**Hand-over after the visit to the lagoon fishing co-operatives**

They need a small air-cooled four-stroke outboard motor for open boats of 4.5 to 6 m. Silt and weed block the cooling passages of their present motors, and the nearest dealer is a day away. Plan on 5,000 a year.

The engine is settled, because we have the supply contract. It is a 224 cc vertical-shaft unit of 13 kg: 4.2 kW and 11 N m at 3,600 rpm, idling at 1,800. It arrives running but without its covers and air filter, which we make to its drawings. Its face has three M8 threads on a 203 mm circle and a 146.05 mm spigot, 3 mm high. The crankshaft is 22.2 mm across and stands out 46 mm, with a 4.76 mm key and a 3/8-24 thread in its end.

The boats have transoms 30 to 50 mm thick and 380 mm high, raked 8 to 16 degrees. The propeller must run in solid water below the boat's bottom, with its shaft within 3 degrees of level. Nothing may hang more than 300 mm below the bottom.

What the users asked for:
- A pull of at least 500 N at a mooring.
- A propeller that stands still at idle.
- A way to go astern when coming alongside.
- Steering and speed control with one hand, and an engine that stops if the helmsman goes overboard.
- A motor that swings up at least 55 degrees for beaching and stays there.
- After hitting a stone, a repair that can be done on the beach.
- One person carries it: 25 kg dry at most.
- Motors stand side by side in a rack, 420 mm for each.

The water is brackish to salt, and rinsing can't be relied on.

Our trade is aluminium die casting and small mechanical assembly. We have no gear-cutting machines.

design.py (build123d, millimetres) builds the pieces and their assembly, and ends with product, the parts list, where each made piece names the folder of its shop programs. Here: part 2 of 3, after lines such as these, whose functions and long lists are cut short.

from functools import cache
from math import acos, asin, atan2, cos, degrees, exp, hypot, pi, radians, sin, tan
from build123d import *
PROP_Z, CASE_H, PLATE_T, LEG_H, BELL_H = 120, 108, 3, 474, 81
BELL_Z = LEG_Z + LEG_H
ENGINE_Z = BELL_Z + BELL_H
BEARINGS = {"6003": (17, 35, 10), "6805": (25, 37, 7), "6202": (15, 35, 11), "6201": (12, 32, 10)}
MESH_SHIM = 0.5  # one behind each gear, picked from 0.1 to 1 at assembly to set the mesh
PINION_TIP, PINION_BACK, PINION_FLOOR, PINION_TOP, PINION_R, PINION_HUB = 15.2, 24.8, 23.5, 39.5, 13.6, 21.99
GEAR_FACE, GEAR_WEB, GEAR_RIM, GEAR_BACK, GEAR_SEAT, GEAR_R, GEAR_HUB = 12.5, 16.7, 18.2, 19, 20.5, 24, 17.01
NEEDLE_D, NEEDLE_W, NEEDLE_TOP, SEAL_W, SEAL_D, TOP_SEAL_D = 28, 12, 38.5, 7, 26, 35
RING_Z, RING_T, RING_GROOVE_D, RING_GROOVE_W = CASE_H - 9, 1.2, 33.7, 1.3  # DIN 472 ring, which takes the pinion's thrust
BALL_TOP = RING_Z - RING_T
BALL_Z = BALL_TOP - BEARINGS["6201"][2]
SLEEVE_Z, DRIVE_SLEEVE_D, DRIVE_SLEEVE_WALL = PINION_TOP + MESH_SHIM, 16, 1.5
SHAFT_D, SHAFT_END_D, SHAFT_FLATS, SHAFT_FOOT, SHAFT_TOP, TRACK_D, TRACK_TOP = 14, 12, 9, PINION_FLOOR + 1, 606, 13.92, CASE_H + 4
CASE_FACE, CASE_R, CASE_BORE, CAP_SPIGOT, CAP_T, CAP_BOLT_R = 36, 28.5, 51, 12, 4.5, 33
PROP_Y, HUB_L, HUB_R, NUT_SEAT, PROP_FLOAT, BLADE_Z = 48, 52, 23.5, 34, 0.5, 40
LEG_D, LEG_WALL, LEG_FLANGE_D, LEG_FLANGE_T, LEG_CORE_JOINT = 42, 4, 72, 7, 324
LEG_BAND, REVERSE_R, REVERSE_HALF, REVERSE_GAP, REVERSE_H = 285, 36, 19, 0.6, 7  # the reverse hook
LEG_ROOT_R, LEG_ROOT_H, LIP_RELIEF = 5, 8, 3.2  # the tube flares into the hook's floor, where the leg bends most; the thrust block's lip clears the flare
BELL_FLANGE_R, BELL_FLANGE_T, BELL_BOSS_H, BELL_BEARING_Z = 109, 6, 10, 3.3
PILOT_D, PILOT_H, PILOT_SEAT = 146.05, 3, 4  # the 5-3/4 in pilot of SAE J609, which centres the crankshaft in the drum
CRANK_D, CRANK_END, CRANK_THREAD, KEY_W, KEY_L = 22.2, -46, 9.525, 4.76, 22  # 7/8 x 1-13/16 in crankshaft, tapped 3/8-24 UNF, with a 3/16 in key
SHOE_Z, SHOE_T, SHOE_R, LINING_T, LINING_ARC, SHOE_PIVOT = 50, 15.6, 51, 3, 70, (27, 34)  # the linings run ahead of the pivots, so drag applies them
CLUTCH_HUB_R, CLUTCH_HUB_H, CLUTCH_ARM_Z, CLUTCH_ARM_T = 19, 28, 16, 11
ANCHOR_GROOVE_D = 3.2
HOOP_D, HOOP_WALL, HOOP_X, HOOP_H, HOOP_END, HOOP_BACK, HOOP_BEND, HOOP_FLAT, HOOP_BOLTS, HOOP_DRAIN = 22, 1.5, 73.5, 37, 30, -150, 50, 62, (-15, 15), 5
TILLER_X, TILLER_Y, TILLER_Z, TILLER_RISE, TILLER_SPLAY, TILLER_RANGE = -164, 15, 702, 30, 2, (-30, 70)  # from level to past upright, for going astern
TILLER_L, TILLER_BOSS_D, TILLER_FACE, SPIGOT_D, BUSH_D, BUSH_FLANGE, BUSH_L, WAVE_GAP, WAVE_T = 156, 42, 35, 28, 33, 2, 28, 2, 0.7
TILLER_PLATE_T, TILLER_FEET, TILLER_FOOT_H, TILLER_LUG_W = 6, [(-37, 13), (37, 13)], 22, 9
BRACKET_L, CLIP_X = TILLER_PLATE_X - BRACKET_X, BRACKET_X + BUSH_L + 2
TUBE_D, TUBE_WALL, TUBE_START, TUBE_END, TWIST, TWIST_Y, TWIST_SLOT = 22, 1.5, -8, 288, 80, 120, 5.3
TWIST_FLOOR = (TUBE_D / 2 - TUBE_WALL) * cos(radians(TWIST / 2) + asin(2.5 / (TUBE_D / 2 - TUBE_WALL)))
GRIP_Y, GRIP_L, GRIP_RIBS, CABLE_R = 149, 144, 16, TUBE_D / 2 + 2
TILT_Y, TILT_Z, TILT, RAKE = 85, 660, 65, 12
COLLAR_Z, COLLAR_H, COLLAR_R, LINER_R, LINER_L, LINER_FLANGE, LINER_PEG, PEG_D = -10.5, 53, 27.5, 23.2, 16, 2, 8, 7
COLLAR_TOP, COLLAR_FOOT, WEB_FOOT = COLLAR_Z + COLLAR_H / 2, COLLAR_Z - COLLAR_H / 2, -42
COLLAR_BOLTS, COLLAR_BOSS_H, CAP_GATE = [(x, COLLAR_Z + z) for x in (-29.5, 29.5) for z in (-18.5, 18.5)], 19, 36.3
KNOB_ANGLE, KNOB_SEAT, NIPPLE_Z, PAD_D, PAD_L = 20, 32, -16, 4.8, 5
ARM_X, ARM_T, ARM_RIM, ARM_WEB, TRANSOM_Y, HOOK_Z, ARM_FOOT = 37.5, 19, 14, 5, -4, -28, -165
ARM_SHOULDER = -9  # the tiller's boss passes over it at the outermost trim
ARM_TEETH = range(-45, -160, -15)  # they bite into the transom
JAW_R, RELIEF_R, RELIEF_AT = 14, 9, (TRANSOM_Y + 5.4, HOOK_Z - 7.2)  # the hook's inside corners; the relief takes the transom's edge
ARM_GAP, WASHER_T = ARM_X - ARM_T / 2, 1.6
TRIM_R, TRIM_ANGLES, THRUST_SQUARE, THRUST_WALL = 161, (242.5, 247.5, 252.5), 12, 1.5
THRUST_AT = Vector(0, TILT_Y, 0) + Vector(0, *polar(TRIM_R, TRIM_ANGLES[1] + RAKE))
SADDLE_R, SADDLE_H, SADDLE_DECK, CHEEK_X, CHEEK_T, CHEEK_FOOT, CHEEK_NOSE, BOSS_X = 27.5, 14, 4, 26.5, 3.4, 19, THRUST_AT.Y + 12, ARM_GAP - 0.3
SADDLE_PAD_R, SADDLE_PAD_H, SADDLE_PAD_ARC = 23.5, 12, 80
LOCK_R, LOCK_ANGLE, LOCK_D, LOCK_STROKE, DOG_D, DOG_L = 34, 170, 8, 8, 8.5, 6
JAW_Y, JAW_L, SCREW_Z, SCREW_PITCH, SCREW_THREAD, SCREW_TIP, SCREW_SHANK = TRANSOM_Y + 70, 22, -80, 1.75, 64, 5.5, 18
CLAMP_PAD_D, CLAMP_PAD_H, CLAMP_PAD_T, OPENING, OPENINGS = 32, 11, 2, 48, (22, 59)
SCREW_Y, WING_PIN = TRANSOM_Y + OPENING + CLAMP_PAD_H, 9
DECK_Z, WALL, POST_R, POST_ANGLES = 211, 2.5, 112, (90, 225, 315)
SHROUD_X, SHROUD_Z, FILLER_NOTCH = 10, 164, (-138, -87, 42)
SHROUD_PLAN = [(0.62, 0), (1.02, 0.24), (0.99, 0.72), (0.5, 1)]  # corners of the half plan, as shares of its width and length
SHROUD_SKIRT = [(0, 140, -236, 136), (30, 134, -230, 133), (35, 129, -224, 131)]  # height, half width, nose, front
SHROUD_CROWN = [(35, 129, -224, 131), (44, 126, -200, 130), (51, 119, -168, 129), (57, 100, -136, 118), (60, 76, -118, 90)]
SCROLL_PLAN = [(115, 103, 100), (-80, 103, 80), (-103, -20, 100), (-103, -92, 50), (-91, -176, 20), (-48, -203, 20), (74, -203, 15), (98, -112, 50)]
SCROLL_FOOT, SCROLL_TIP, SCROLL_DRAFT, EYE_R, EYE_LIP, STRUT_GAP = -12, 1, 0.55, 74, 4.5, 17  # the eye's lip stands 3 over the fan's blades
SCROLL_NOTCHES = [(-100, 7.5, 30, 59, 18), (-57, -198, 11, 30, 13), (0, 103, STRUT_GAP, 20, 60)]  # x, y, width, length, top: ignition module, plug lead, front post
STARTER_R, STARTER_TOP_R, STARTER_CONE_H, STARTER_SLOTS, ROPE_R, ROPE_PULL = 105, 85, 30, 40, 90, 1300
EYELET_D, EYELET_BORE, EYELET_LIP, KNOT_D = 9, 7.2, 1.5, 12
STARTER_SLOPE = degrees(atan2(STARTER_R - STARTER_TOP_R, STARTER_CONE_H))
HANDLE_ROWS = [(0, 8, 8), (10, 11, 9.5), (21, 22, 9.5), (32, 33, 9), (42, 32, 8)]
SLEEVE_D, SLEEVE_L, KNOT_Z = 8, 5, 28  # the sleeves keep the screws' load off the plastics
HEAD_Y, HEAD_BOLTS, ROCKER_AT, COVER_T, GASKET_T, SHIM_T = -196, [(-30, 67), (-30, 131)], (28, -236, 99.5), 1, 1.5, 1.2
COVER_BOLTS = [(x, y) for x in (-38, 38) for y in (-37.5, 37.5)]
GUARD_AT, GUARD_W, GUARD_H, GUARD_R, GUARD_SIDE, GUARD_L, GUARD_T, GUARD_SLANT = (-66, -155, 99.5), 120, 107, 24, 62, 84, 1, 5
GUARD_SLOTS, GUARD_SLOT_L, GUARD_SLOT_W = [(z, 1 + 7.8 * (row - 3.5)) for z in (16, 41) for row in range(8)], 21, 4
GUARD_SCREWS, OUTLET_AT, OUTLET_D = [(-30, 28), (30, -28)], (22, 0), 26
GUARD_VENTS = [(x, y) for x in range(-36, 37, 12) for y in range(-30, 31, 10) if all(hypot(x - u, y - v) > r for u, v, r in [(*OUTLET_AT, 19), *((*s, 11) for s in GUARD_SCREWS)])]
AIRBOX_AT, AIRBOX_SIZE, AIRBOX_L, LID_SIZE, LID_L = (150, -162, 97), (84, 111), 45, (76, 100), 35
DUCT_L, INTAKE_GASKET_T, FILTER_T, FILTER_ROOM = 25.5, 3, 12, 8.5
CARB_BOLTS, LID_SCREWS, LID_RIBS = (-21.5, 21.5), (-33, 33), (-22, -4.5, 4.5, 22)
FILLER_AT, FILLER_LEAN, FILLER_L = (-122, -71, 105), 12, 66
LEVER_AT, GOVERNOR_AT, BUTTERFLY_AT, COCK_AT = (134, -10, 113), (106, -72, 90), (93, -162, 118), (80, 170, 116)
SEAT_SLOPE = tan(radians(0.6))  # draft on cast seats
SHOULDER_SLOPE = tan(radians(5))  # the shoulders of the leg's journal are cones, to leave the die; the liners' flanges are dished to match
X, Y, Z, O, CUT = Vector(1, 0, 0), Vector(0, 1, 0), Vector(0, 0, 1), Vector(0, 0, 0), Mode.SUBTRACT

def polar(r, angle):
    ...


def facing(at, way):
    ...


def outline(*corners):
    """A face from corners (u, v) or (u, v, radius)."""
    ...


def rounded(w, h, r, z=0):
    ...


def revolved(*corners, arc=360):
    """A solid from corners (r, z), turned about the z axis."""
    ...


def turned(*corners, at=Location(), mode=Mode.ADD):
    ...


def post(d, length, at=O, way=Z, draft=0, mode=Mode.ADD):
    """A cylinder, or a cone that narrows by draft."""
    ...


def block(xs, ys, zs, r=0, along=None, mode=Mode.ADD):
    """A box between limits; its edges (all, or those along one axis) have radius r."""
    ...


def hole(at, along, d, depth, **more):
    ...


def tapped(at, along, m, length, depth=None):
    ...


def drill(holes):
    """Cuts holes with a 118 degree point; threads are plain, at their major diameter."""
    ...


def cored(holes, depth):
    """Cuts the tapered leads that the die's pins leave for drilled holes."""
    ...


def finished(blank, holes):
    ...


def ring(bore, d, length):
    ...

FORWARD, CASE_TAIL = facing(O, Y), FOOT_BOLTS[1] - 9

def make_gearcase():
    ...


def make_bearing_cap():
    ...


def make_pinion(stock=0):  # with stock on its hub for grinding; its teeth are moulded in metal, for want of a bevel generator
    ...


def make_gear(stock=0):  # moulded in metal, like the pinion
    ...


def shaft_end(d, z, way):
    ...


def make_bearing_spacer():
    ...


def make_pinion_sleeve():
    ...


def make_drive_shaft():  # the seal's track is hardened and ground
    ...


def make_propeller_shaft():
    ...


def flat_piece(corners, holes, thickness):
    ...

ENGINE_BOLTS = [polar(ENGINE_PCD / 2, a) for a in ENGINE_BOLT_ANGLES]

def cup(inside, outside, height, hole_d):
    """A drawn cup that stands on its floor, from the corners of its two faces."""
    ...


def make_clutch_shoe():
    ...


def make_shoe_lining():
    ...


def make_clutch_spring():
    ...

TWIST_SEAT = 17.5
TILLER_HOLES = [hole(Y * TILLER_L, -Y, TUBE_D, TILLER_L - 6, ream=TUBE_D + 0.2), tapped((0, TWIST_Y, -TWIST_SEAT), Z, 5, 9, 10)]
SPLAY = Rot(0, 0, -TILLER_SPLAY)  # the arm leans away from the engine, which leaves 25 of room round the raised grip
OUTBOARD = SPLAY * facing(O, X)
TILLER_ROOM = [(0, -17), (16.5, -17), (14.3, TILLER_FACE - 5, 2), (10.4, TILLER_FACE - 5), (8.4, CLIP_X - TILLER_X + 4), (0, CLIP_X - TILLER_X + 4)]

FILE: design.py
def tiller_casting():
    r, s, clip = TILLER_BOSS_D / 2, SPIGOT_D / 2, CLIP_X - TILLER_X
    with BuildPart() as part:
        turned((0, -17), (r, -17, 3.4), (r, TILLER_FACE - 0.25, 0.8), (s, TILLER_FACE), (s, clip), (s - 0.7, clip), (s - 0.7, clip + 1.6), (s, clip + 1.6), (s, clip + 4), (0, clip + 4), at=OUTBOARD)
        turned((0, 0), (16.3, 0), (16.3, 22), (15, 50, 100), (14.3, TILLER_L), (0, TILLER_L), at=FORWARD)
        extrude(SPLAY * outline((10, 18), (TILLER_FACE - 1, 18), (TILLER_FACE - 1, 24.5), (TILLER_FACE + 12, 24.5), (TILLER_FACE + 12, 35.5, 2), (22, 37, 8), (10, 48)), TILLER_LUG_W / 2, both=True, taper=2)
        post(10, 6, (0, TWIST_Y, -TWIST_SEAT), Z, -5)
        block((TILLER_FACE - 17, TILLER_FACE - 3), (-r - 1.4, 2 - r), (-1.4, 1.4))  # pad for the gate
        turned(*TILLER_ROOM, at=OUTBOARD, mode=CUT)
        post(TUBE_D - 0.4, TILLER_L - 10, Y * TILLER_L, -Y, 0.55, mode=CUT)
    return part.part


def make_tiller():
    return finished(tiller_casting(), TILLER_HOLES)


TUBE_HOLES = [hole((0, 0, -TUBE_D / 2), Z, 3.2, 4)]  # takes the cable's nipple


def make_throttle_tube():
    with BuildPart() as part:
        add(facing(Y * TUBE_START, Y) * ring(TUBE_D - 2 * TUBE_WALL, TUBE_D, TUBE_END - TUBE_START))
        block((-TUBE_D, TUBE_D), (TWIST_Y - TWIST_SLOT / 2, TWIST_Y + TWIST_SLOT / 2), (-TUBE_D, -TWIST_FLOOR), mode=CUT)
        drill(TUBE_HOLES)
    return part.part


def make_grip():
    floor, mouth = TUBE_END - GRIP_Y, TILLER_L - GRIP_Y + 1
    with BuildPart() as part:
        turned((15, 0), (20, 0, 2), (19.7, 12), (19, 13), (18.8, 24), (18, 25), (17, GRIP_L, 5), (0, GRIP_L), (0, floor), (TUBE_D / 2 - 0.3, floor), (TUBE_D / 2 - 0.3, mouth), (14.8, mouth))
        with PolarLocations(0, GRIP_RIBS):
            post(2.6, GRIP_L, (18.2, 0, 27), (-0.01, 0, 1), mode=CUT)
    return part.part


# ---------------------------------------------------------------- swivel and clamp

KNOB_WAY, NIPPLE_WAY = Vector(polar(1, 180 - KNOB_ANGLE)), Vector(polar(1, KNOB_ANGLE))
TILT_TUBE, LOCK_FACE = ARM_GAP - WASHER_T, ARM_GAP - 0.7
LOCK_HOLE = hole(Vector(-LOCK_FACE, TILT_Y, 0) + Vector(0, *polar(LOCK_R, LOCK_ANGLE + TILT)), X, LOCK_D + 1, LOCK_STROKE + 4)
COLLAR_THREADS = [tapped((x, 0, z), Y, 6, 17.5, 19) for x, z in COLLAR_BOLTS]
SWIVEL_HOLES = [*COLLAR_THREADS, tapped(KNOB_WAY * KNOB_SEAT + Z * COLLAR_Z, -KNOB_WAY, 6, 8, 12), tapped(NIPPLE_WAY * KNOB_SEAT + Z * NIPPLE_Z, -NIPPLE_WAY, 6, 8, 12),
                hole((TILT_TUBE, TILT_Y, 0), -X, 8, 2 * TILT_TUBE + 3, ream=8.1), LOCK_HOLE]
PEG_HEIGHTS, LINER_JOINT = (COLLAR_TOP - LINER_PEG, COLLAR_FOOT + LINER_PEG), Plane((0, 0.4, 0), X, (0, 1, -0.02))


def half_collar():
    add(revolved((0, COLLAR_FOOT), (LINER_R - 0.5, COLLAR_FOOT), (COLLAR_R, COLLAR_FOOT + 0.2, 1), (COLLAR_R, COLLAR_TOP - 0.2, 1), (LINER_R - 0.5, COLLAR_TOP), (0, COLLAR_TOP), arc=180))


def liner_seats():
    post(2 * LINER_R, COLLAR_H + 2, Z * (COLLAR_TOP + 1), -Z, mode=CUT)
    for z in PEG_HEIGHTS:
        post(PEG_D, 3.5, (0, LINER_R - 1, z), Y, 0.6, mode=CUT)


def swivel_bracket_casting():
    side = lambda half, *corners, taper=1.5: extrude(Plane.YZ * outline(*corners), half, both=True, taper=taper)
    with BuildPart() as part:
        half_collar()
        side(3, (26, 12), (TILT_Y, 8), (TILT_Y + 4, -8), (76, WEB_FOOT, 8), (42, WEB_FOOT, 8), (26, COLLAR_FOOT + 3))
        side(21, (14, 14), (TILT_Y, 9.5), (TILT_Y, 4), (14, 8.5))
        side(35, (-2, COLLAR_FOOT + 2), (5.5, COLLAR_FOOT + 2), (5.5, COLLAR_TOP - 2), (-2, COLLAR_TOP - 2))
        for z in sorted({z for _, z in COLLAR_BOLTS}):
            side(35.5, (1, z - 6), (15, z - 6, 3), (15, z + 6, 3), (1, z + 6), taper=1)
        for way, z in ((KNOB_WAY, COLLAR_Z), (NIPPLE_WAY, NIPPLE_Z)):
            post(11.5, 10, way * KNOB_SEAT + Z * z, -way, -22)
        for way in (X, -X):
            post(20, TILT_TUBE, Y * TILT_Y, way, 1.2)
        post(17, LOCK_FACE, LOCK_HOLE["at"], X, -1.2)
        track = Plane.YZ * Pos(TILT_Y, 0) * Rot(0, 0, LOCK_ANGLE - 3) * Face.revolve(Edge.make_line((LOCK_R - 3, 0), (LOCK_R + 3, 0)), TILT, Axis.Z)
        for reach in (-LOCK_FACE, ARM_GAP - DOG_L - 1):  # the lock pin rides on this arc until its hole comes round
            extrude(track, abs(reach), dir=X * reach, taper=1.5)
        face = DOG_D / 2 - (ARM_GAP - DOG_L) * tan(radians(1.5))
        stop = outline((5, face), (LOCK_R + 5, face), (LOCK_R + 5, face + 8), (15, face + 7), (5, 7))  # meets the stop screw
        extrude(Plane.YZ * Pos(TILT_Y, 0) * Rot(0, 0, LOCK_ANGLE + TILT) * stop, LOCK_FACE, both=True, taper=1.5)
        split(bisect_by=Plane.XZ, keep=Keep.BOTTOM)
        liner_seats()
        cored(COLLAR_THREADS, 12)
        cored([LOCK_HOLE], LOCK_FACE - 2)
        for way in (X, -X):
            post(21, WASHER_T, way * TILT_TUBE + Y * TILT_Y, way, mode=CUT)
            cored([hole(way * TILT_TUBE + Y * TILT_Y, -way, 8, 0)], TILT_TUBE)
    return part.part


def make_swivel_bracket():
    return finished(swivel_bracket_casting(), SWIVEL_HOLES)


def make_swivel_cap():
    with BuildPart() as part:
        half_collar()
        extrude(Plane.XZ * Pos(0, COLLAR_Z) * rounded(70, COLLAR_H - 4, 6), -5, taper=2)
        for x, z in COLLAR_BOLTS:
            post(13.4, COLLAR_BOSS_H, (x, 0, z), Y, 1.5)
            post(7.2, COLLAR_BOSS_H, (x, 0, z), Y, 1, mode=CUT)
        block((33, CAP_GATE), (0, 2.5), (COLLAR_Z - 3, COLLAR_Z + 3))  # pad for the gate
        liner_seats()
    return part.part


def make_swivel_liner():
    r, draft = LEG_D / 2 + 0.25, LINER_L * SEAT_SLOPE
    dish = [(q, LINER_FLANGE + (q - LEG_D / 2) * SHOULDER_SLOPE) for q in (COLLAR_R - 2, r + draft)]
    with BuildPart() as part:
        add(revolved((r, -LINER_L), (LINER_R - draft, -LINER_L), (LINER_R, 0), (COLLAR_R - 2, 0), *dish, arc=180))
        post(PEG_D - 0.3, 3.2, (0, LINER_R - 1, -LINER_PEG), Y, 0.6)
        split(bisect_by=LINER_JOINT)
    return part.part


LOCK_AT, TRIM_SPOTS = polar(LOCK_R, LOCK_ANGLE - RAKE), [polar(TRIM_R, a) for a in TRIM_ANGLES]
ARM_PROFILE = [(TRANSOM_Y, HOOK_Z, 2), (TRANSOM_Y, ARM_FOOT, 7), (-46, ARM_FOOT, 40), (-89, -146, 9), (-78, -127, 9), (-47, -116, 25), (-46, -10, 40), (-42, 24.5, 11), (4, 10, 30),
               (JAW_Y + JAW_L + 12, ARM_SHOULDER, 28), (JAW_Y + JAW_L - 1, SCREW_Z), (JAW_Y + 1, SCREW_Z), (JAW_Y + 1, HOOK_Z, JAW_R)]

ARM_POCKET = [(TRANSOM_Y - 11, -19, 14), (TRANSOM_Y - 11, -35, 8), (TRANSOM_Y - 7, -45, 8), (TRANSOM_Y - 7, -158, 3), (-46, -157, 30), (-78, -145, 3), (-76, -131, 3), (-40, -121, 28), (-39, -10, 30), (-34, 12, 3), (3, 3.2, 25),
              (JAW_Y + 26, ARM_SHOULDER - 6, 21), (JAW_Y + 15.5, -72), (JAW_Y + 8, -72), (JAW_Y + 8, -21, JAW_R + 7)]
ARM_BACK = [(0, 40), (-100, 40), (-100, -175), (5, -175), (5, -65), (-25, -65), (-25, -14), (0, -14)]  # here the rim is narrow; round the hook it is as wide as the bosses
ARM_HOLES = [tapped((0, JAW_Y + JAW_L, SCREW_Z), -Y, 12, JAW_L + 4, JAW_L + 7), tapped((ARM_T / 2, *LOCK_AT), -X, 12, ARM_T + 4, ARM_T + 7),
             hole((ARM_T / 2, 0, 0), -X, 8, ARM_T + 3, ream=8.1), *(hole((ARM_T / 2, y, z), -X, 8.2, ARM_T + 1) for y, z in TRIM_SPOTS)]


def clamp_arm_casting():
    with BuildPart() as half:
        extrude(Plane.YZ * outline(*ARM_PROFILE), ARM_T / 2, taper=1.5)
        extrude(Plane.YZ.offset(ARM_WEB / 2) * outline(*ARM_POCKET), (ARM_T - ARM_WEB) / 2, taper=-2, mode=CUT)
        extrude(Plane.YZ.offset(ARM_RIM / 2) * outline(*ARM_BACK), (ARM_T - ARM_RIM) / 2, taper=-30, mode=CUT)
        post(2 * RELIEF_R, ARM_T / 2, (0, *RELIEF_AT), X, -1.5, mode=CUT)
        for spot, d in (((0, 0), 20), (LOCK_AT, 20), *((s, 18) for s in TRIM_SPOTS)):
            post(d, ARM_T / 2, (0, *spot), X, 2)
        cored(ARM_HOLES[1:], ARM_T / 2)
    with BuildPart() as part:
        add([half.part, half.part.mirror(Plane.YZ)])
        post(21, JAW_L, (0, JAW_Y, SCREW_Z), Y)
        for z in ARM_TEETH:
            post(4.5, 2, (0, TRANSOM_Y - 0.5, z), Y, 45)
        cored(ARM_HOLES[:1], JAW_L)
    return part.part


def make_clamp_arm():
    return finished(clamp_arm_casting(), ARM_HOLES)


SCREW_END, SCREW_GROOVE = SCREW_THREAD + SCREW_SHANK, (3, -CLAMP_PAD_T - 1.1, -CLAMP_PAD_T - 0.3)
SCREW_FORE = [*shaft_end(8, -SCREW_TIP, 1), (4, 0), (5, 0), (6, 1)]
SCREW_AFT = [(6, SCREW_THREAD - 1), (5, SCREW_THREAD), (4.5, SCREW_THREAD), *shaft_end(9, SCREW_END, -1)]
SCREW_HOLES = [hole((4.5, 0, SCREW_THREAD + WING_PIN), -X, 4, 10)]


def make_clamp_screw():  # M12
    root, low, high = SCREW_GROOVE
    with BuildPart() as part:
        turned((0, -SCREW_TIP), *SCREW_FORE, *SCREW_AFT, (0, SCREW_END))
        turned((root, low), (root + 2, low), (root + 2, high), (root, high), mode=CUT)
        drill(SCREW_HOLES)
    return part.part


PAD_FACES = [[(6.5 + 0.33 * out, CLAMP_PAD_T - out, 4 + out), (CLAMP_PAD_D / 2 - CLAMP_PAD_T + out, 7.5 - 0.51 * out, 4 + out)] for out in (0, CLAMP_PAD_T)]  # a cone
CLAMP_PAD = (*PAD_FACES, CLAMP_PAD_H, 8.4)


def make_clamp_pad():
    return cup(*CLAMP_PAD)


WING_HOLES = [hole((9, 0, WING_PIN), -X, 4, 19)]


def wing_moulding():
    with BuildPart() as part:
        extrude(rounded(4.4, 66, 1.5), 28, taper=1)
        extrude(Plane.YZ * outline((-34, 0), (34, 0), (33, 29, 11), (0, 14, 8), (-33, 29, 11)), 5, both=True, mode=Mode.INTERSECT)
        turned((0, 0), (8.6, 0), (8.2, SCREW_SHANK + 4, 3), (0, SCREW_SHANK + 4))
        post(9.4, SCREW_SHANK + 0.5, draft=0.5, mode=CUT)
    return part.part


def make_clamp_handle():
    return finished(wing_moulding(), WING_HOLES)


def make_thrust_tube():
    with BuildPart() as part:
        with BuildSketch():
            RectangleRounded(THRUST_SQUARE, THRUST_SQUARE, 2)
            offset(amount=-THRUST_WALL, mode=CUT)
        extrude(amount=2 * ARM_GAP)
    return part.part


def thrust_socket(way):
    """The square hole in one cheek of the thrust block."""
    half = THRUST_SQUARE / 2 + 0.25
    return facing(way * BOSS_X + Y * THRUST_AT.Y, -way) * Solid.extrude_taper(outline((-half, -half), (half, -half), (half, half), (-half, half)), Z * 5.2, 1.5)


SADDLE_HOLES = [tapped((0, SADDLE_R - 0.3, SADDLE_H), -Z, 5, 12, 15)]  # this screw's head keeps the pad in


def pad_sector(inside, outside, grow=0):
    """Part of a ring about the leg, from its radii below and above."""
    low, arc = SADDLE_H - SADDLE_PAD_H, SADDLE_PAD_ARC + grow
    return Rot(0, 0, 90 - arc / 2) * revolved((inside[0], low), (outside[0], low), (outside[1], SADDLE_H), (inside[1], SADDLE_H), arc=arc)


def make_saddle_pad():
    with BuildPart() as part:
        add(pad_sector((LEG_D / 2 + 0.14, LEG_D / 2 + 0.02), (SADDLE_PAD_R, SADDLE_PAD_R + 0.3)))
    return part.part


def thrust_block_casting():
    """The saddle that the leg pushes on; its origin is on the leg's axis, level with the rod."""
    r, front, inner = LEG_D / 2 + 0.3, THRUST_AT.Y - THRUST_SQUARE / 2 - 0.4, CHEEK_X - CHEEK_T
    mirrored = lambda *half: outline(*half, *((-x, y) for x, y in half[::-1]))
    with BuildPart() as pocket:
        extrude(Pos(0, 0, SADDLE_DECK) * mirrored((inner - 0.3, 18.5), (inner, 26), (inner, CHEEK_NOSE + 1)), SADDLE_H, taper=-2)
        post(2 * SADDLE_R + 1, 2 * SADDLE_H, draft=2, mode=CUT)
        post(11.5, 2 * SADDLE_H, Y * SADDLE_HOLES[0]["at"][1], draft=2, mode=CUT)
        extrude(mirrored((2, 20), (2, front - 1)), SADDLE_H + 5, taper=2, mode=CUT)
    with BuildPart() as lip:  # the reverse hook catches it
        post(2 * SADDLE_R, REVERSE_H, O, -Z, 1.5)
        extrude(mirrored((14, 6), (CHEEK_X, 14), (CHEEK_X, 30)), -REVERSE_H, taper=1.5, mode=Mode.INTERSECT)
    with BuildPart() as part:
        extrude(mirrored((SADDLE_R, -1), (SADDLE_R, 17), (CHEEK_X, 26), (CHEEK_X, CHEEK_NOSE), (inner, CHEEK_NOSE), (inner, front)), SADDLE_H, taper=1)
        add(pocket.part, mode=CUT)
        add(lip.part)
        turned((0, -REVERSE_H), (r + LIP_RELIEF, -REVERSE_H), (r, 0), (r + 0.3, SADDLE_H), (0, SADDLE_H), mode=CUT)
        add(pad_sector((r - 2, r - 2), (SADDLE_PAD_R, SADDLE_PAD_R + 0.3), 0.6), mode=CUT)
        for way in (1, -1):
            extrude(outline(*((way * x, y) for x, y in ((inner, 30), (CHEEK_X, 30), (CHEEK_X, CHEEK_NOSE), (inner, CHEEK_NOSE)))), -CHEEK_FOOT, taper=1)
            post(22, 3, X * way * BOSS_X + Y * THRUST_AT.Y, -X * way)
            add(thrust_socket(X * way), mode=CUT)
    return part.part


def make_thrust_block():
    return finished(thrust_block_casting(), SADDLE_HOLES)


# ---------------------------------------------------------------- engine covers

POSTS = [polar(POST_R, a) for a in POST_ANGLES]


def shroud_body(inset):
    """The shroud as a solid, smaller all round by inset; its origin is on the crank's axis at the rim."""
    def plan(z, half, nose, front):
        half, nose, front, z = half - 0.9 * inset, nose + 0.9 * inset, front - 0.9 * inset, z - 0.8 * inset
        points = [Vector(SHROUD_X + half * u, nose + (front - nose) * v, z) for u, v in [*SHROUD_PLAN, *((-u, v) for u, v in SHROUD_PLAN[::-1])]]
        mid = [(a + b) / 2 for a, b in zip(points, points[1:] + points[:1])]
        return Face(Wire([Edge.make_bezier(mid[k - 1], corner, mid[k]) for k, corner in enumerate(points)]))
    deck = DECK_Z - SHROUD_Z
    trough = lambda y, z, half: Plane.XZ.offset(-y) * Pos(SHROUD_X, z - inset) * outline((-half - inset / 2, 0), (half + inset / 2, 0), (half + 22 + inset / 2, 26), (-half - 22 - inset / 2, 26))
    scoop = lambda z, half, y: Pos(SHROUD_X, y + inset, z) * outline((-half - inset / 2, 0), (-half - 12 - inset / 2, -24), (half + 12 + inset / 2, -24), (half + inset / 2, 0))
    with BuildPart() as part:
        loft([plan(*row) for row in SHROUD_SKIRT], ruled=True)
        loft([plan(*row) for row in SHROUD_CROWN])
        loft([trough(-240, 33.5, 20), trough(-100, deck + 1.5, 26)], mode=CUT)
        loft([scoop(-5, 10, -227), scoop(45, 17, -216)], mode=CUT)
        for d, x, y in ((2 * STARTER_R + 3, 0, 0), *((24, x, y) for x, y in POSTS)):
            post(d + 2 * inset, 20, (x, y, deck - inset), Z, -5, mode=CUT)
        x, y, d = FILLER_NOTCH
        post(d + 2 * inset, 70, (x, y, -5), Z, -3, mode=CUT)
    return part.part


def scroll_wall():
    """It closes the fan in, down to the crankcase, and leads the air aft into the baffle over cylinder and head."""
    with BuildPart() as part:
        with BuildSketch(Plane.XY.offset(SCROLL_FOOT)):
            add(outline(*SCROLL_PLAN))
            offset(amount=SCROLL_TIP)
        extrude(amount=72, taper=-SCROLL_DRAFT)
        extrude(Pos(0, 0, SCROLL_FOOT) * outline(*SCROLL_PLAN), 72, taper=SCROLL_DRAFT, mode=CUT)
        extrude(Pos(0, 0, SCROLL_FOOT) * outline((-120, -89), (0, -89), (120, -5), (120, -220), (-120, -220)), -SCROLL_FOOT, taper=1, mode=CUT)
        for x, y, w, length, top in SCROLL_NOTCHES:
            extrude(Pos(x, y) * rounded(w, length, 2, SCROLL_FOOT), top - SCROLL_FOOT, taper=SCROLL_DRAFT, mode=CUT)
    return part.part


def make_fan_shroud():
    scroll, under = scroll_wall(), DECK_Z - SHROUD_Z - WALL
    with BuildPart() as room:
        add(shroud_body(WALL))
        add(scroll, mode=CUT)
    with BuildPart() as part:
        add(shroud_body(0))
        add(room.part, mode=CUT)
        add(scroll.split(Plane.XY, Keep.BOTTOM))
        for d, x, y in ((2 * EYE_R, 0, 0), *((SLEEVE_D + 1, x, y) for x, y in POSTS)):
            post(d, 10, (x, y, under - WALL), mode=CUT)
        turned((EYE_R, 0), (EYE_R + 0.1, -EYE_LIP), (EYE_R + 1.6, -EYE_LIP), (EYE_R + 1.8, 0), at=Pos(0, 0, under))
        for angle in POST_ANGLES:  # for the starter's struts
            extrude(Rot(0, 0, angle) * Pos(EYE_R, 0) * rounded(20, STRUT_GAP, 2, under - EYE_LIP), 10, taper=SCROLL_DRAFT, mode=CUT)
    return part.part


def starter_dome(inset):
    return [(0, 0), (STARTER_R - 1.2 * inset, 0), (STARTER_TOP_R - 0.6 * inset, STARTER_CONE_H - 0.9 * inset, 5 - inset), (59 - 0.2 * inset, 36 - inset, 3 + inset),
            (54 - 0.2 * inset, 39.5 - inset, 6 - inset), (8, 42 - inset), (0, 42 - inset)]


ROPE_GUIDE = Pos(-ROPE_R, 0, (STARTER_R - ROPE_R) / tan(radians(STARTER_SLOPE))) * Rot(0, STARTER_SLOPE - 90, 0)
ROPE_HOLES = [hole(ROPE_GUIDE.position, -Plane(ROPE_GUIDE).z_dir, EYELET_D, 5)]


def starter_moulding():
    angles = [a for a in range(0, 360, 360 // STARTER_SLOTS) if a % 90]
    window = lambda r0, r1, w, z: Pos(0, 0, z) * outline((r0, 0.4 - w), (r1, -w), (r1, w), (r0, w - 0.4))
    slot = lambda r0, r1, w: Solid.extrude_taper(window(r0 + 0.3, r1 - 0.3, w, -1), Z * (STARTER_CONE_H + 5), -1)
    with BuildPart() as part:
        turned(*starter_dome(0))
        for x, y in POSTS:
            post(21, WALL, (x, y, 0), Z, 3)
            post(SLEEVE_D + 0.3, WALL, (x, y, 0), mode=CUT)
        turned(*starter_dome(WALL), mode=CUT)
        upper, lower, vent = slot(86.6, 93.7, 4.3), slot(95.2, 102.6, 4.9), revolved((0, 34), (2.8, 34), (3.2, 44), (0, 44))
        add([*(Rot(0, 0, a) * upper for a in angles), *(Rot(0, 0, a) * lower for a in angles if a not in POST_ANGLES),
             *(Pos(polar(14 * k, 60 * n / k)) * vent for k in (1, 2, 3) for n in range(6 * k))], mode=CUT)
    return part.part


def make_starter_cover():
    return finished(starter_moulding(), ROPE_HOLES)


def make_starter_handle():
    top = HANDLE_ROWS[-1][0]
    with BuildPart() as part:
        for z, long, thick in HANDLE_ROWS:
            with BuildSketch(Plane.XY.offset(z)):
                Ellipse(thick, long)
        loft()
        post(EYELET_BORE - 0.2, 6, O, -Z)
        turned((0, -6), (2, -6), (2.2, KNOT_Z), (KNOT_D / 2 - 0.15, KNOT_Z), (KNOT_D / 2, top), (0, top), mode=CUT)  # room for the knot
    return part.part


COVER_SIDE = [(48, -46, 10), (48, -29, 8), (45.5, -23, 8), (45.5, 23, 8), (48, 29, 8), (48, 46, 10), (0, 50.5, 200)]
COVER_OUTLINE = [*COVER_SIDE, *((-x, -y, r) for x, y, r in COVER_SIDE)]


@cache
def valve_cover_form(out):
    """All that lies under the cover's inside face (0) or its outside face (its thickness)."""
    with BuildPart() as part:
        block((-80, 80), (-80, 80), (-20, out))
        for w, h, r, z, rise, slope, edge in ((80, 88, 31, 0, 2.5, 45, 2.5), (65, 73, 19, 2.5, 14, 10, 4), (49, 24, 6, 16.5, 1.5, 55, 2.5)):
            grow = out * tan(radians(45 - slope / 2))
            extrude(rounded(w + 2 * grow, h + 2 * grow, r + grow, z + out), rise, taper=slope)
            level = lambda at: [e for e in part.edges().filter_by_position(Axis.Z, at - 0.01, at + 0.01) if abs(e.center().X) < w / 2 + 1.5 and abs(e.center().Y) < h / 2 + 1.5]
            fillet(level(z + out + rise), edge + out)
            fillet(level(z + out), 3 - out)
    return part.part


def make_valve_cover():
    with BuildPart() as part:
        extrude(outline(*COVER_OUTLINE), 25)
        add(valve_cover_form(COVER_T), mode=Mode.INTERSECT)
        add(valve_cover_form(0), mode=CUT)
        for x, y in COVER_BOLTS:
            post(6.6, COVER_T, (x, y, 0), mode=CUT)
    return part.part


GASKET_WINDOW, GASKET_HOLES = (70, 78, 26), [(x, y, 12.2) for x, y in COVER_BOLTS]  # shims in the holes stop the squeeze at 20%


def make_cover_gasket():
    with BuildPart() as part:
        add(flat_piece(COVER_OUTLINE, GASKET_HOLES, GASKET_T))
        extrude(rounded(*GASKET_WINDOW), GASKET_T, mode=CUT)
    return part.part


GUARD_END = Pos(0, 0, GUARD_L) * Rot(0, GUARD_SLANT, 0)


@cache
def guard_form(inset):
    """The guard as a solid, smaller all round by inset."""
    plan = rounded(GUARD_W - 2 * inset, GUARD_H - 2 * inset, GUARD_R - inset)
    shoulder = GUARD_SIDE - inset * tan(radians(15))
    with BuildPart() as part:
        extrude(plan, shoulder)
        extrude(Pos(0, 0, shoulder) * plan, 32, taper=30)
        split(bisect_by=Plane(GUARD_END).offset(-inset), keep=Keep.BOTTOM)
        fillet(part.faces().sort_by(Axis.Z)[-1].edges(), 5 - inset)
        fillet(part.edges().filter_by_position(Axis.Z, shoulder - 0.01, shoulder + 0.01), 12 - inset)
    return part.part


GUARD_HOLES = [(*OUTLET_AT, OUTLET_D), *((x, y, 5.5) for x, y in GUARD_SCREWS), *((x, y, 6) for x, y in GUARD_VENTS)]


def make_muffler_guard():
    with BuildPart() as part:
        add(guard_form(0))
        add(guard_form(GUARD_T), mode=CUT)
        with BuildSketch(Plane.YZ.offset(GUARD_W / 2 - 5)):
            with Locations([(y, z) for z, y in GUARD_SLOTS]):
                SlotOverall(GUARD_SLOT_L, GUARD_SLOT_W, rotation=90)
        extrude(amount=10, mode=CUT)
        with BuildSketch(Plane(GUARD_END)):
            for x, y, d in GUARD_HOLES:
                with Locations((x, y)):
                    Circle(d / 2)
        extrude(amount=3, both=True, mode=CUT)
    return part.part


def air_box_body(inset):
    """The air box as a solid, smaller by inset; z = 0 is the face that the lid lies on."""
    w, h = AIRBOX_SIZE
    with BuildPart() as part:
        extrude(rounded(w + 7 - 2 * inset, h + 7 - 2 * inset, 22 - inset, -AIRBOX_L), AIRBOX_L - inset, taper=4.5)
        fillet(part.edges().group_by(Axis.Z)[-1], 3 - inset)
        extrude(rounded(64 + 2 * inset, 34 + 2 * inset, 14 + inset), WALL - DUCT_L - inset, taper=2, mode=CUT)  # duct
    return part.part


INTAKE_HOLES = [(0, 0, 22), *((x, 0, SLEEVE_D + 0.2) for x in CARB_BOLTS)]
INTAKE_OUTLINE = [(x, y, 12) for x, y in ((-29.5, -15), (29.5, -15), (29.5, 15), (-29.5, 15))]


def make_air_box():
    with BuildPart() as part:
        add(air_box_body(0))
        add(air_box_body(WALL), mode=CUT)
        for x, y, d in INTAKE_HOLES:
            post(d, WALL, (x, y, -DUCT_L), mode=CUT)
        for y in LID_SCREWS:
            post(9, FILTER_ROOM, Y * y, Z, 1.5)
            post(3.6, FILTER_ROOM + WALL, (0, y, FILTER_ROOM), -Z, 0.6, mode=CUT)
    return part.part


def make_intake_gasket():
    return flat_piece(INTAKE_OUTLINE, INTAKE_HOLES, INTAKE_GASKET_T)


def lid_body(inset):
    w, h = LID_SIZE
    with BuildPart() as part:
        loft([rounded(w - 2 * (s + inset), h - 2 * (s + inset), 18 - s - inset, z) for s, z in ((0, 0), (1, 19 - 0.3 * inset), (9, LID_L - inset))], ruled=True)
        fillet(part.edges().group_by(Axis.Z)[-1], 4 - inset)
        for y in LID_SCREWS:
            post(10 + 2 * inset, LID_L, (0, y, FILTER_ROOM + WALL - inset), Z, -1.5, mode=CUT)
    return part.part


def make_air_box_lid():
    with BuildPart() as room:
        add(lid_body(WALL))
        for y in LID_RIBS:  # they press the foam
            extrude(Pos(0, y, FILTER_ROOM) * rounded(LID_SIZE[0], 1.3, 0.3), LID_L, taper=-0.6, mode=CUT)
    with BuildPart() as part:
        add(lid_body(0))
        add(room.part, mode=CUT)
        for y in LID_SCREWS:
            post(4.6, WALL, (0, y, FILTER_ROOM), mode=CUT)
        with BuildSketch(Plane.XY.offset(LID_L)):  # air inlets
            with GridLocations(0, 9, 1, 5):
                SlotOverall(40, 4)
        extrude(amount=-WALL, mode=CUT)
    return part.part


FILTER_SIZE, FILTER_HOLES = (LID_SIZE[0] - 2 * WALL + 2, LID_SIZE[1] - 2 * WALL + 2, 16.5), [(0, y, 8.5) for y in LID_SCREWS]  # tight on walls and posts


def make_air_filter():
    with BuildPart() as part:
        extrude(rounded(*FILTER_SIZE), FILTER_T)
        for x, y, d in FILTER_HOLES:
            post(d, FILTER_T, (x, y, 0), mode=CUT)
    return part.part


# ---------------------------------------------------------------- the bought engine

ROCKER = Pos(ROCKER_AT) * Plane.XZ.location
GUARD = Plane(GUARD_AT, x_dir=-Y, z_dir=-X).location
AIRBOX = Plane(AIRBOX_AT, x_dir=Y, z_dir=X).location
FILLER = Pos(FILLER_AT) * Rot(FILLER_LEAN, -FILLER_LEAN, 0)
KEY_Z, FRAME_Z = SHOE_Z + 3 - BELL_H, DECK_Z - WALL - 2
DRAIN_AT, INTAKE_X, MUFFLER_X = (-118, 0, 9), 80, -57
PLUG_FOOT, PLUG_ELBOW, PLUG_BOOT = Vector(-26, HEAD_Y - 6, 106), Vector(-35, -248, 121), Vector(-54, -216, 153)
CARB_FACE, (_, CARB_Y, CARB_Z) = AIRBOX_AT[0] - DUCT_L + WALL - SLEEVE_L, AIRBOX_AT
SHEATH_STOP = Vector(LEVER_AT) + (-10, -36, 2)

ENGINE_HOLES = [*(tapped((x, y, 0), Z, 8, 19) for x, y in ENGINE_BOLTS), *(tapped((x, y, FRAME_Z), -Z, 6, 14) for x, y in POSTS),
                *(tapped((ROCKER * Pos(x, y)).position, Y, 6, 12, 13) for x, y in COVER_BOLTS), *(tapped((x, HEAD_Y, z), Y, 8, 24) for x, z in HEAD_BOLTS),
                *(tapped((INTAKE_X, CARB_Y + y, CARB_Z), -X, 6, 14) for y in CARB_BOLTS), tapped(DRAIN_AT, X, 8, 15)]
CRANK_HOLES = [tapped(Z * CRANK_END, Z, CRANK_THREAD, 25)]
MUFFLER_HOLES = [tapped((GUARD_END * Pos(x, y, -GUARD_T)).position, -Plane(GUARD_END).z_dir, 5, 11) for x, y in GUARD_SCREWS]


def make_engine_block():  # crankcase, cylinder and head, outside only
    with BuildPart() as part:
        block((-117, 114), (-100, 112), (2, 12), 60, Axis.Z)
        add(Pos(0, 0, -PILOT_H) * ring(PILOT_D - 10, PILOT_D, PILOT_H + 2))
        block((-114, 112), (-85, 108), (12, 150), 45, Axis.Z)
        for z in (40, 62, 84, 106, 128):  # ribs
            block((-114.5, 112.5), (-30, 111), (z, z + 4), 36, Axis.Z)
        post(56, 8, (110, 10, 92), X, 20)
        for x, y in (*ENGINE_BOLTS, (-92, -72), (45, -92), (101, 60), (-100, 70)):
            post(20, 26, (x, y, 0), Z, 4)
            post(8, 5, (x, y, 26))
        post(84, 80, (10, -84, 90), -Y)
        for y in range(-152, -90, 8):
            block((-48, 72), (y, y + 2.5), (34, 144), 16, Axis.Y)
        block((-54, INTAKE_X), (HEAD_Y, -158), (30, 148), 18, Axis.Y)
        for y, low in ((-206, 36), (-216, 42), (-226, 48)):
            extrude(Plane.XZ.offset(-y) * outline((-15, 140), (-15, low + 10, 4), (-5, low, 4), (48, low, 4), (68, low + 16, 4), (68, 140)), y - HEAD_Y)
        extrude(ROCKER * outline(*COVER_OUTLINE), -12)
        post(30, 40, (-14, -191, 88), -X)
        for x in (-26, -35, -45):
            post(34 - x / 3, 2.2, (x, -191, 88), -X)
        block((MUFFLER_X, -52), (-211, -171), (64, 104), 5, Axis.X)
        post(16, 12, PLUG_FOOT, PLUG_FOOT - PLUG_ELBOW)
        post(16, 8, DRAIN_AT, X)
        post(18, 85, FILLER_AT, (FILLER * Pos(-Z)).position - Vector(FILLER_AT))
        block((-60, 60), (100, 140), (125, 135))
        block((55, INTAKE_X), (-160, -130), (80, 114), 4, Axis.X)
        x, y, z = LEVER_AT
        block((104, x + 8), (SHEATH_STOP.Y, y + 8), (z - 3, z))  # control bracket
        block((SHEATH_STOP.X - 6, SHEATH_STOP.X + 6), (SHEATH_STOP.Y, SHEATH_STOP.Y + 3), (z, z + 8))
        post(2.5, 3, SHEATH_STOP, Y, mode=CUT)
        post(5.1, 3, LEVER_AT, -Z, mode=CUT)
        post(14, 20, GOVERNOR_AT, -X)
        for x, y in POSTS:
            post(14, FRAME_Z - 140, (x, y, 140))
        post(25.2, 150, mode=CUT)
        for x, z in HEAD_BOLTS:
            post(20, 20, (x, HEAD_Y, z), -Y, mode=CUT)
        drill(ENGINE_HOLES)
    return part.part


def make_crankshaft():  # with flywheel, fan and starter cup
    with BuildPart() as part:
        shoulder = SHOE_Z + CLUTCH_HUB_H - BELL_H
        turned((0, CRANK_END), (CRANK_D / 2, CRANK_END), (CRANK_D / 2, shoulder), (12.5, shoulder), (12.5, 150), (25, 150), (25, 166), (84, 166), (84, 182), (30, 182), (30, 222), (0, 222))
        with PolarLocations(0, 18):
            block((52, 82), (-1, 1), (182, 201))
        block((CRANK_D / 2 - KEY_W / 2, 20), (-KEY_W / 2, KEY_W / 2), (KEY_Z, KEY_Z + KEY_L), mode=CUT)
        drill(CRANK_HOLES)
    return part.part


def make_starter_frame():
    with BuildPart() as part:
        for angle in POST_ANGLES:
            strut = outline((POST_R + 7, FRAME_Z), (POST_R + 7, FRAME_Z + 2), (82, FRAME_Z + 2), (74, 240), (0, 240), (0, 238), (72.5, 238), (80.5, FRAME_Z))
            extrude(Rot(0, 0, angle) * (Plane.XZ * strut), 7, both=True)
            post(6.6, 2, (*polar(POST_R, angle), FRAME_Z), mode=CUT)
        post(120, 2, Z * 238)
        post(16, 14, Z * 224)
    return part.part


def make_starter_reel():
    with BuildPart() as part:
        turned((8.1, 224), (70, 224), (70, 227), (50, 227), (50, 235), (70, 235), (70, 238), (8.1, 238))
    return part.part


def make_air_baffle():
    with BuildPart() as part:
        with BuildSketch(Plane.XY.offset(154)) as wall:
            add(outline((-104, -92, 5), (-92, -176, 20), (-48, -204, 20), (74, -204, 15), (100, -112, 8), (140, -96, 10), (140, -20, 5), (104, -20), (96, -98, 4)))
            offset(amount=-2, mode=CUT)
        extrude(amount=SHROUD_Z - 154.5)
        block((-46, 72), (-204, -190), (148, 154))
    return part.part


def make_ignition_module():
    with BuildPart() as part:
        block((-104, -88), (-20, 30), (150, 180), 4, Axis.Z)
    return part.part


def make_carburettor():
    x = (INTAKE_X + CARB_FACE) / 2
    with BuildPart() as part:
        post(30, CARB_FACE - INTAKE_X, (INTAKE_X, CARB_Y, CARB_Z), X)
        for x0, x1 in ((INTAKE_X, INTAKE_X + 8), (CARB_FACE - 5, CARB_FACE)):
            block((x0, x1), (CARB_Y - 29, CARB_Y + 29), (CARB_Z - 14, CARB_Z + 14), 12, Axis.X)
        turned((0, 44), (5, 44), (5, 49), (18, 50, 5), (19, 70), (20, 70), (20, 76), (12, 78), (12, 90), (0, 90), at=Pos(x, CARB_Y))
        post(16, 14, BUTTERFLY_AT, -Z)
        post(5, 16, BUTTERFLY_AT)
        extrude(Pos(BUTTERFLY_AT) * Pos(3, 0) * rounded(14, 7, 3, 14), 2)
        post(11, 18, (x - 2, CARB_Y - 8, 109), -Y)
        post(7, 20, (x - 8, CARB_Y - 8, 85), -Y)
        post(7, 22, (x - 3, CARB_Y - 10, 54), (0, -0.7, -0.7))
        drill([hole((CARB_FACE, CARB_Y + y, CARB_Z), -X, d, CARB_FACE - INTAKE_X + 1) for y, d in ((0, 20), *((y, 6.4) for y in CARB_BOLTS))])
    return part.part


def make_throttle_lever():  # it stretches the governor's spring
    with BuildPart() as part:
        post(5, 7, -Z * 3)
        extrude(Rot(0, 0, -TWIST / 2) * outline((0, -6, 5), (CABLE_R + 2, -3, 2), (CABLE_R + 2, 3, 2), (0, 6, 5), (-CABLE_R - 2, 3, 2), (-CABLE_R - 2, -3, 2)), 4)
    return part.part


def make_governor_arm():  # the flyweights swing it against the spring, and its link shuts the butterfly
    with BuildPart() as part:
        extrude(Plane.YZ * outline((-7, -7, 6), (7, -7, 6), (3, 46, 2), (-3, 46, 2)), 2)
    return part.part


def make_fuel_cock():  # with strainer
    with BuildPart() as part:
        turned((0, 0), (7, 0), (7, -8), (5, -8), (5, -14), (0, -14))
        post(20, 18, (-9, 0, -20), X)
        post(6, 20, -Z * 20, -Y)
        post(6.1, 8, (9, 0, -20), -X, mode=CUT)
    return part.part


def make_fuel_cock_lever():
    with BuildPart() as part:
        post(6, 8, O, -X)
        block((0, 8), (-4, 4), (-24, 5), 2, Axis.X)
    return part.part


def make_muffler():
    with BuildPart() as part:
        extrude(rounded(GUARD_W - 14, GUARD_H - 16, 20, GUARD_AT[0] - MUFFLER_X), 70)
        fillet(part.edges().filter_by(Plane.XY), 6)
        for h in MUFFLER_HOLES:
            post(12, 28, h["at"], h["along"])
        add(GUARD_END * Pos(*OUTLET_AT, -25) * ring(17, 20, 26))
        drill(MUFFLER_HOLES)
    return part.part


def make_plug_cap():
    with BuildPart() as part:
        length = (PLUG_ELBOW - PLUG_FOOT).length
        turned((0, 0), (9.5, 0), (9.5, 12), (8, 14), (8, length + 6, 4), (0, length + 6), at=facing(PLUG_FOOT, PLUG_ELBOW - PLUG_FOOT))
        length = (PLUG_BOOT - PLUG_ELBOW).length
        turned((0, 0), (6, 0), (6, 18), (7.5, 19), (7.5, length - 8), (5, length, 2), (0, length), at=facing(PLUG_ELBOW, PLUG_BOOT - PLUG_ELBOW))
    return part.part


def make_filler_tube():
    with BuildPart() as part:
        turned((0, 0), (8, 0), (8, FILLER_L - 6), (11, FILLER_L), (0, FILLER_L))
    return part.part


def make_dipstick():
    with BuildPart() as part:
        turned((0, 0), (15, 0, 1), (15, 15, 3), (0, 16))
        extrude(Plane.YZ * outline((-14, 14), (14, 14), (11, 29, 5), (-11, 29, 5)), 2.5, both=True, taper=8)
    return part.part


def make_fuel_tank():
    with BuildPart() as part:
        extrude(Pos(0, 0, 156) * outline((-127, 92, 8), (-120, 210, 60), (0, 218, 400), (128, 210, 70), (152, 84, 12), (114, 92, 10), (82, 142, 50), (-68, 142, 50), (-102, 96, 8)), 44)
        fillet(part.edges().group_by(Axis.Z)[-1], 7)
        block((-105, 105), (140, 200), (116, 166), 10)
        post(52, 22, (50, 176, 198), Z, 3)
    return part.part


# ---------------------------------------------------------------- other bought parts

HEX = {6: (10, 4), 8: (13, 5.3), CRANK_THREAD: (14.3, 6)}
FLANGE_HEX = {6: (8, 6, 12), 8: (12, 8, 17)}


def make_bolt(d, length, flanged=False):
    across, high, *flange_d = (FLANGE_HEX if flanged else HEX)[d]
    with BuildPart() as part:
        with BuildSketch():
            RegularPolygon(across / 2, 6, major_radius=False)
        extrude(amount=high)
        post(d, length, O, -Z)
        if flanged:
            turned((0, 0), (flange_d[0] / 2, 0), (flange_d[0] / 2, 1), (0, 2.5))
    return part.part


def make_screw(d, length, head, high):
    with BuildPart() as part:
        turned((0, -length), (d / 2, -length), (d / 2, 0), (head / 2, 0), (head / 2, high, 0.8), (0, high))
    return part.part


def make_nut(d):
    with BuildPart() as part:
        with BuildSketch():
            RegularPolygon(HEX[d][0] / 2, 6, major_radius=False)
        extrude(amount=0.85 * d)
        post(1.5 * d, 1.15 * d)
        post(d, 1.15 * d, mode=CUT)
    return part.part


def make_bearing(name):
    """Inner and outer ring."""
    bore, d, width = BEARINGS[name]
    split_d = bore + 0.32 * (d - bore)
    return ring(bore, split_d, width), ring(split_d + 0.5, d, width)


def make_clip(groove, d, thickness, gap):
    with BuildPart() as part:
        add(ring(groove, d, thickness))
        block((0, d), (-gap / 2, gap / 2), (0, thickness), mode=CUT)
    return part.part


def make_o_ring():
    with BuildPart() as part:
        Torus(CASE_BORE / 2 - 1, 1)
    return part.part


def make_eyelet():  # as rolled over
    bore, r, back = EYELET_BORE / 2, EYELET_D / 2, -WALL - 0.25
    return make_turned((bore, EYELET_LIP, 1.4), (r + 2.5, EYELET_LIP, 1), (r + 2.5, 0), (r, 0), (r, back), (r + 1.2, back), (r + 1.2, back - 1.2), (bore, back - 1.2, 1.4))


def make_wave_washer():
    rise = WAVE_GAP + 0.3 - WAVE_T
    edge = lambda d: Edge.make_spline([Vector(*polar(d / 2, a), rise * (1 + cos(radians(3 * a))) / 2) for a in range(0, 360, 15)], periodic=True)
    with BuildPart() as part:
        extrude(Face.make_surface_from_curves(edge(SPIGOT_D + 1), edge(45)).moved(Pos(0, 0, -0.15)), WAVE_T, dir=Z)
    return part.part


def make_cable_adjuster():
    with BuildPart() as part:
        turned((1, -6), (3, -6), (3, 11), (4.5, 11), (4.5, 18), (2.1, 18), (2.1, 12), (1, 12))
        with BuildSketch(Plane.XY.offset(TILLER_PLATE_T)):
            RegularPolygon(5, 6, major_radius=False)
            Circle(2.5, mode=CUT)
        extrude(amount=3.2)
    return part.part


def make_key():
    with BuildPart() as part:
        block((-KEY_W / 2, KEY_W / 2), (-KEY_W / 2, KEY_W / 2), (0, KEY_L))
    return part.part


def make_turned(*corners):
    with BuildPart() as part:
        turned(*corners)
    return part.part


def make_star_knob():
    with BuildPart() as part:
        turned((0, 0), (3, 0), (3, 30), (6, 30), (6.5, 38), (12.5, 38, 1), (12.5, 46, 2), (0, 46))
        with PolarLocations(13.5, 7):
            post(6.5, 12, Z * 37, mode=CUT)
    return part.part


if __name__ == "__main__":
    case, bell, engine, swivel = Pos(0, 0, PROP_Z), Pos(0, 0, BELL_Z), Pos(0, 0, ENGINE_Z), Pos(0, 0, TILT_Z)
    aft = case * Plane.XZ.location
    cap, prop = aft * Pos(0, 0, CASE_FACE), aft * Pos(0, 0, PROP_Y)
    pair = [Rot(0, 0, 0), Rot(0, 0, 180)]
    shoes = [bell * Pos(0, 0, SHOE_Z) * turn for turn in pair]
    clamp = Pos(0, TILT_Y, TILT_Z) * Rot(RAKE, 0, 0)
    screws = [clamp * Pos(x, SCREW_Y, SCREW_Z) * Rot(-90, 0, 0) for x in (-ARM_X, ARM_X)]
    pivot = Pos(0, TILLER_Y, TILLER_Z)
    on_pivot = lambda x: pivot * Plane.YZ.offset(x).location
    tiller = pivot * Pos(TILLER_X, 0, 0) * Rot(TILLER_RISE, 0, 0) * Rot(0, 0, TILLER_SPLAY)
    lever, cock = engine * Pos(LEVER_AT) * pair[1], engine * Pos(COCK_AT) * Pos(9, 0, -20)
    deck, intake = engine * Pos(0, 0, DECK_Z), engine * AIRBOX * Pos(0, 0, CARB_FACE - AIRBOX_AT[0])
    handle = deck * ROPE_GUIDE * Pos(0, 0, EYELET_LIP)
    lock = clamp * facing((-ARM_X - ARM_T / 2, *LOCK_AT), -X)
    outside, thrust = ARM_X + ARM_T / 2, swivel * Pos(THRUST_AT)
    point = lambda place, *at: tuple((place * Pos(*(at or (0, 0, 0)))).position)
    washer6, nut8, sleeve = ring(6.4, 12, WASHER_T), make_nut(8), ring(6.2, SLEEVE_D, SLEEVE_L)
    b6003, b6805, b6202, b6201 = map(make_bearing, BEARINGS)
    liner, arm, clamp_screw, clamp_pad, wing = make_swivel_liner(), make_clamp_arm(), make_clamp_screw(), make_clamp_pad(), make_clamp_handle()
    shoe, lining, spring = make_clutch_shoe(), make_shoe_lining(), make_clutch_spring()
    anchor = make_turned((0, -4), (2.5, -4), (2.5, -1.3), (ANCHOR_GROOVE_D / 2, -1.3), (ANCHOR_GROOVE_D / 2, 1.3), (2.5, 1.3), (2.5, 10), (2.53, 10), (2.53, 21), (0, 21))
    drum_bearings = [bell * Pos(0, 0, BELL_BEARING_Z + k * BEARINGS["6805"][2]) for k in (0, 1)]
    liners = [swivel * turn * end for turn in pair for end in (Pos(0, 0, COLLAR_TOP), Pos(0, 0, COLLAR_FOOT) * Rot(0, 180, 0))]
    hoop_y = [(y, BELL_Z + HOOP_H) for y in HOOP_BOLTS]
    foot_y = [(TILLER_Y + y, TILLER_Z + z) for y, z in TILLER_FEET]

    assembly = Compound(children=[
        case * make_gearcase(),  # Gearcase-1
        *[case * facing(Y * GEAR_SEAT, Y) * b6003[0]],  # Gear bearing inner
        *[case * facing(Y * GEAR_SEAT, Y) * b6003[1]],  # Gear bearing outer
        case * facing(Y * GEAR_SEAT, -Y) * ring(17.1, 24, MESH_SHIM),  # Gear shim-1
        case * Rot(-90, 0, 0) * make_gear(),  # Bevel gear-1
        case * make_pinion(),  # Bevel pinion-1
        case * facing(Z * PINION_TIP, -Z) * make_screw(5, 20, 9.5, 2.75),  # Pinion screw, thread lock-1
        case * Pos(0, 0, NEEDLE_TOP - NEEDLE_W) * ring(22.03, NEEDLE_D, NEEDLE_W),  # Needle bearing-1
        case * Pos(0, 0, PINION_TOP) * ring(12.1, 18, MESH_SHIM),  # Pinion shim-1
        case * Pos(0, 0, SLEEVE_Z) * make_pinion_sleeve(),  # Pinion sleeve-1
        case * Pos(0, 0, BALL_Z) * b6201[0],  # Pinion bearing inner-1
        case * Pos(0, 0, BALL_Z) * b6201[1],  # Pinion bearing outer-1
        case * make_bearing_spacer(),  # Bearing spacer-1
        case * Pos(0, 0, BALL_TOP) * make_clip(27.3, RING_GROOVE_D, RING_T, 5),  # Spacer circlip-1
        case * Pos(0, 0, CASE_H - SEAL_W) * ring(TRACK_D, TOP_SEAL_D, SEAL_W),  # Drive shaft seal-1
        case * make_drive_shaft(),  # Drive shaft-1
        aft * make_propeller_shaft(),  # Propeller shaft-1
        cap * make_bearing_cap(),  # Bearing cap-1
        cap * Pos(0, 0, -CAP_SPIGOT) * b6202[0],  # Cap bearing inner-1
        cap * Pos(0, 0, -CAP_SPIGOT) * b6202[1],  # Cap bearing outer-1
